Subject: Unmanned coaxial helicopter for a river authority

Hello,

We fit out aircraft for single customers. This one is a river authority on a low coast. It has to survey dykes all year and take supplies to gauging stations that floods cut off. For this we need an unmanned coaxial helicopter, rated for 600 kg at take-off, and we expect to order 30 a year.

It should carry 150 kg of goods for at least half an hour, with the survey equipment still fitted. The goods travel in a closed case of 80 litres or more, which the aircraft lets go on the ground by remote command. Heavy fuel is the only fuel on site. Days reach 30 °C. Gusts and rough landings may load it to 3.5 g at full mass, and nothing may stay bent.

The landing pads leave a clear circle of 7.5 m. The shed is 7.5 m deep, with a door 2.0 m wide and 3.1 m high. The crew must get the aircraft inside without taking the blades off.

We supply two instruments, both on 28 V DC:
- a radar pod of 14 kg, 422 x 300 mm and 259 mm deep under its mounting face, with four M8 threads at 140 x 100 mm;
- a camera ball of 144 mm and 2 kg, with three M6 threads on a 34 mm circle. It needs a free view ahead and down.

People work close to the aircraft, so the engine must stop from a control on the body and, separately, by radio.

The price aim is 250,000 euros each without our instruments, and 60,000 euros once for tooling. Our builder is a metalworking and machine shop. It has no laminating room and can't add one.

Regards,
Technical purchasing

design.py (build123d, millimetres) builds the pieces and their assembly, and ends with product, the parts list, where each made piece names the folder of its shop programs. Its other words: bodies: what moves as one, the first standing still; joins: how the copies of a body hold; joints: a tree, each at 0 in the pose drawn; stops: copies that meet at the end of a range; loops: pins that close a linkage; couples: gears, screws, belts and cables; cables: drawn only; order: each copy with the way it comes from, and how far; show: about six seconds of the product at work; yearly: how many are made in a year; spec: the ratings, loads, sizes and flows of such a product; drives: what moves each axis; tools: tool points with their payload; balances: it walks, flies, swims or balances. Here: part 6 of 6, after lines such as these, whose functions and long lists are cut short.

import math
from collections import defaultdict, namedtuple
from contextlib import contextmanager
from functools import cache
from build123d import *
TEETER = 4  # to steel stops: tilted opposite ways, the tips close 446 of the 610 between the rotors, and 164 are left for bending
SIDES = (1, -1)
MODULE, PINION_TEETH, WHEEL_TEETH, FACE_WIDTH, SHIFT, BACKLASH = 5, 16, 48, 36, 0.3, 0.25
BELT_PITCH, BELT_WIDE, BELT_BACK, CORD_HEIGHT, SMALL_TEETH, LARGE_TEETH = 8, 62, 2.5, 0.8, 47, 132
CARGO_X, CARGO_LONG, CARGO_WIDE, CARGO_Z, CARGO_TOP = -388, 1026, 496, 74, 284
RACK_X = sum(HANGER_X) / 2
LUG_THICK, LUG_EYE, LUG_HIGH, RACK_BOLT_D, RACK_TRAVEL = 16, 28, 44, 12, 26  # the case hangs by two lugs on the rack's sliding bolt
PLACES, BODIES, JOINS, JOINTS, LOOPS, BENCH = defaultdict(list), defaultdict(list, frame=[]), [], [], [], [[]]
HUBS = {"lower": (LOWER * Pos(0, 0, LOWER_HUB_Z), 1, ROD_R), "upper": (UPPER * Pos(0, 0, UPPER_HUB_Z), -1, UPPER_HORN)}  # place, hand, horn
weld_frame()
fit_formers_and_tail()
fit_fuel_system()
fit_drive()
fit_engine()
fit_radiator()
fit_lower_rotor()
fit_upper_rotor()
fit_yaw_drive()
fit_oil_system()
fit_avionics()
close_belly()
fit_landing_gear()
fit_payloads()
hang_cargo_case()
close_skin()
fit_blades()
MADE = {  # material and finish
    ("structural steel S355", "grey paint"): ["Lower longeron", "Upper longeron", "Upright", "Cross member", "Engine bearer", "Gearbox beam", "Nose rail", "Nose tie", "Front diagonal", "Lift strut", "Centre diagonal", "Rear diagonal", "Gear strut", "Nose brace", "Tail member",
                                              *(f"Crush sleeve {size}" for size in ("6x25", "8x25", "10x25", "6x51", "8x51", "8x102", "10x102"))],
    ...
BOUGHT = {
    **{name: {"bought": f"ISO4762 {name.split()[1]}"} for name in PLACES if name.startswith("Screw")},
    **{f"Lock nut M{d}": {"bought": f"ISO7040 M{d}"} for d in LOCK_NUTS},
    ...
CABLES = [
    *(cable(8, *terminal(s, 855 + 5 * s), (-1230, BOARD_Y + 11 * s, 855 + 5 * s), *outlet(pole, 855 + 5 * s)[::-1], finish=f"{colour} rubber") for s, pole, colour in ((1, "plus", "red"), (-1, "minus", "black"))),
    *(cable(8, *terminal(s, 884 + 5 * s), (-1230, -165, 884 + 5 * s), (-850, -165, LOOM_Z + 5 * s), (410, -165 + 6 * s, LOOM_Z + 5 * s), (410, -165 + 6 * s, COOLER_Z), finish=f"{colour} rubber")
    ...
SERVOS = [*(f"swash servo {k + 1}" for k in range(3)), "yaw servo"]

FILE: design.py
RATIO = LARGE_TEETH / SMALL_TEETH * WHEEL_TEETH / PINION_TEETH  # 8.43: the rotors turn at 552 rpm
EFFICIENCY = 0.94
# The autopilot keeps the rotors' tilt within 3 degrees, one short of the teeter stops; with airspeed it tilts the swashplates up to 5, against the rotors' flap-back.
FLIGHT = [  # time, the four servos, sensor pan and tilt, the rack's bolt, the cargo case
    (0, 0, 0, 0, 0, 0, 0, 0, 0),
    (1.25, 22, 22, 22, 0, 0, -60, 0, 0),  # climb
    (2.25, 22, 22, 22, -12, -60, -30, 0, 0),  # yaw one way
    (3.25, 22, 22, 22, 16, -10, -30, 0, 0),  # and the other
    (4, 17, 4, 10, 0, 30, -30, 0, 0),  # cyclic
    (5, 0, 0, 0, 0, 0, 0, 0, 0),  # land
    (6, 0, 0, 0, 0, 0, -45, RACK_TRAVEL, 0),  # release the case
    (6.5, 0, 0, 0, 0, 0, -60, RACK_TRAVEL, CARGO_Z - 4)]
product = {
    "name": "Unmanned coaxial helicopter",
    "yearly": 30,
    "pieces": {**{name: {"folder": name.lower().replace(" ", "_"), "material": material, "finish": finish} for (material, finish), names in MADE.items() for name in names}, **BOUGHT},
    "bodies": BODIES,
    "joins": JOINS,
    "joints": JOINTS,
    "loops": LOOPS,
    "couples": [
        {"follows": "pinion", "drive": "lower rotor", "ratio": -WHEEL_TEETH / PINION_TEETH, "between": ["Bevel pinion-1", "Upper bevel wheel-1"]},
        {"follows": "upper rotor", "drive": "pinion", "ratio": PINION_TEETH / WHEEL_TEETH, "between": ["Lower bevel wheel-1", "Bevel pinion-1"]},
        {"follows": "engine", "drive": "pinion", "between": ["Small pulley-1", "Large pulley-1"], "belt": "Drive belt-1"}],
    "stops": [
        *({"joint": f"{level} teeter", "at": s * TEETER, "between": [f"Hub block-{2 * k + (1 if s > 0 else 2)}", f"Teeter stop-{k + 1}"]} for k, level in enumerate(HUBS) for s in SIDES)],
    "drives": [
        {"joint": "lower rotor", "by": ["Engine-1", "Engine flange-1"], "rated": 190 * RATIO * EFFICIENCY, "peak": 230 * RATIO * EFFICIENCY, "speed": 4650 * 6 / RATIO},  # both rotors share this torque
        *({"joint": name, "by": [f"Servo case-{k + 1}", f"Servo output-{k + 1}"], "rated": 35, "peak": 60, "speed": 120} for k, name in enumerate(SERVOS)),
        {"joint": "fan", "by": ["Radiator-1", "Fan-1"], "rated": 2.7, "peak": 4, "speed": 3600 * 6},
        {"joint": "cargo release", "by": ["Cargo rack-1", "Rack bolt-1"], "rated": 500, "peak": 1000, "speed": 30},
        {"joint": "sensor pan", "by": ["Sensor base-1", "Sensor yoke-1"], "rated": 0.5, "peak": 1, "speed": 60},
        {"joint": "sensor tilt", "by": ["Sensor yoke-1", "Sensor ball-1"], "rated": 0.5, "peak": 1, "speed": 60}],
    "tools": [{"on": "Cargo tub-1", "at": [RACK_X, 0, CARGO_Z], "payload_kg": 150}],  # within the take-off mass of 600 kg: all of it with 32 kg of fuel, or 116 kg with a full tank
    "balances": True,
    "cables": CABLES,
    "order": BENCH[0],
    "spec": {"grams": 340000 + 34000, "volts": 28},
    "show": [{"move": {"lower rotor": 90 * time, "fan": 180 * time, **dict(zip(SERVOS, angles)), "sensor pan": pan, "sensor tilt": tilt, "cargo release": bolt, "cargo case": drop},
              "seconds": time - before[0], "steady": True}
             for before, (time, *angles, pan, tilt, bolt, drop) in zip(FLIGHT, FLIGHT[1:])]}
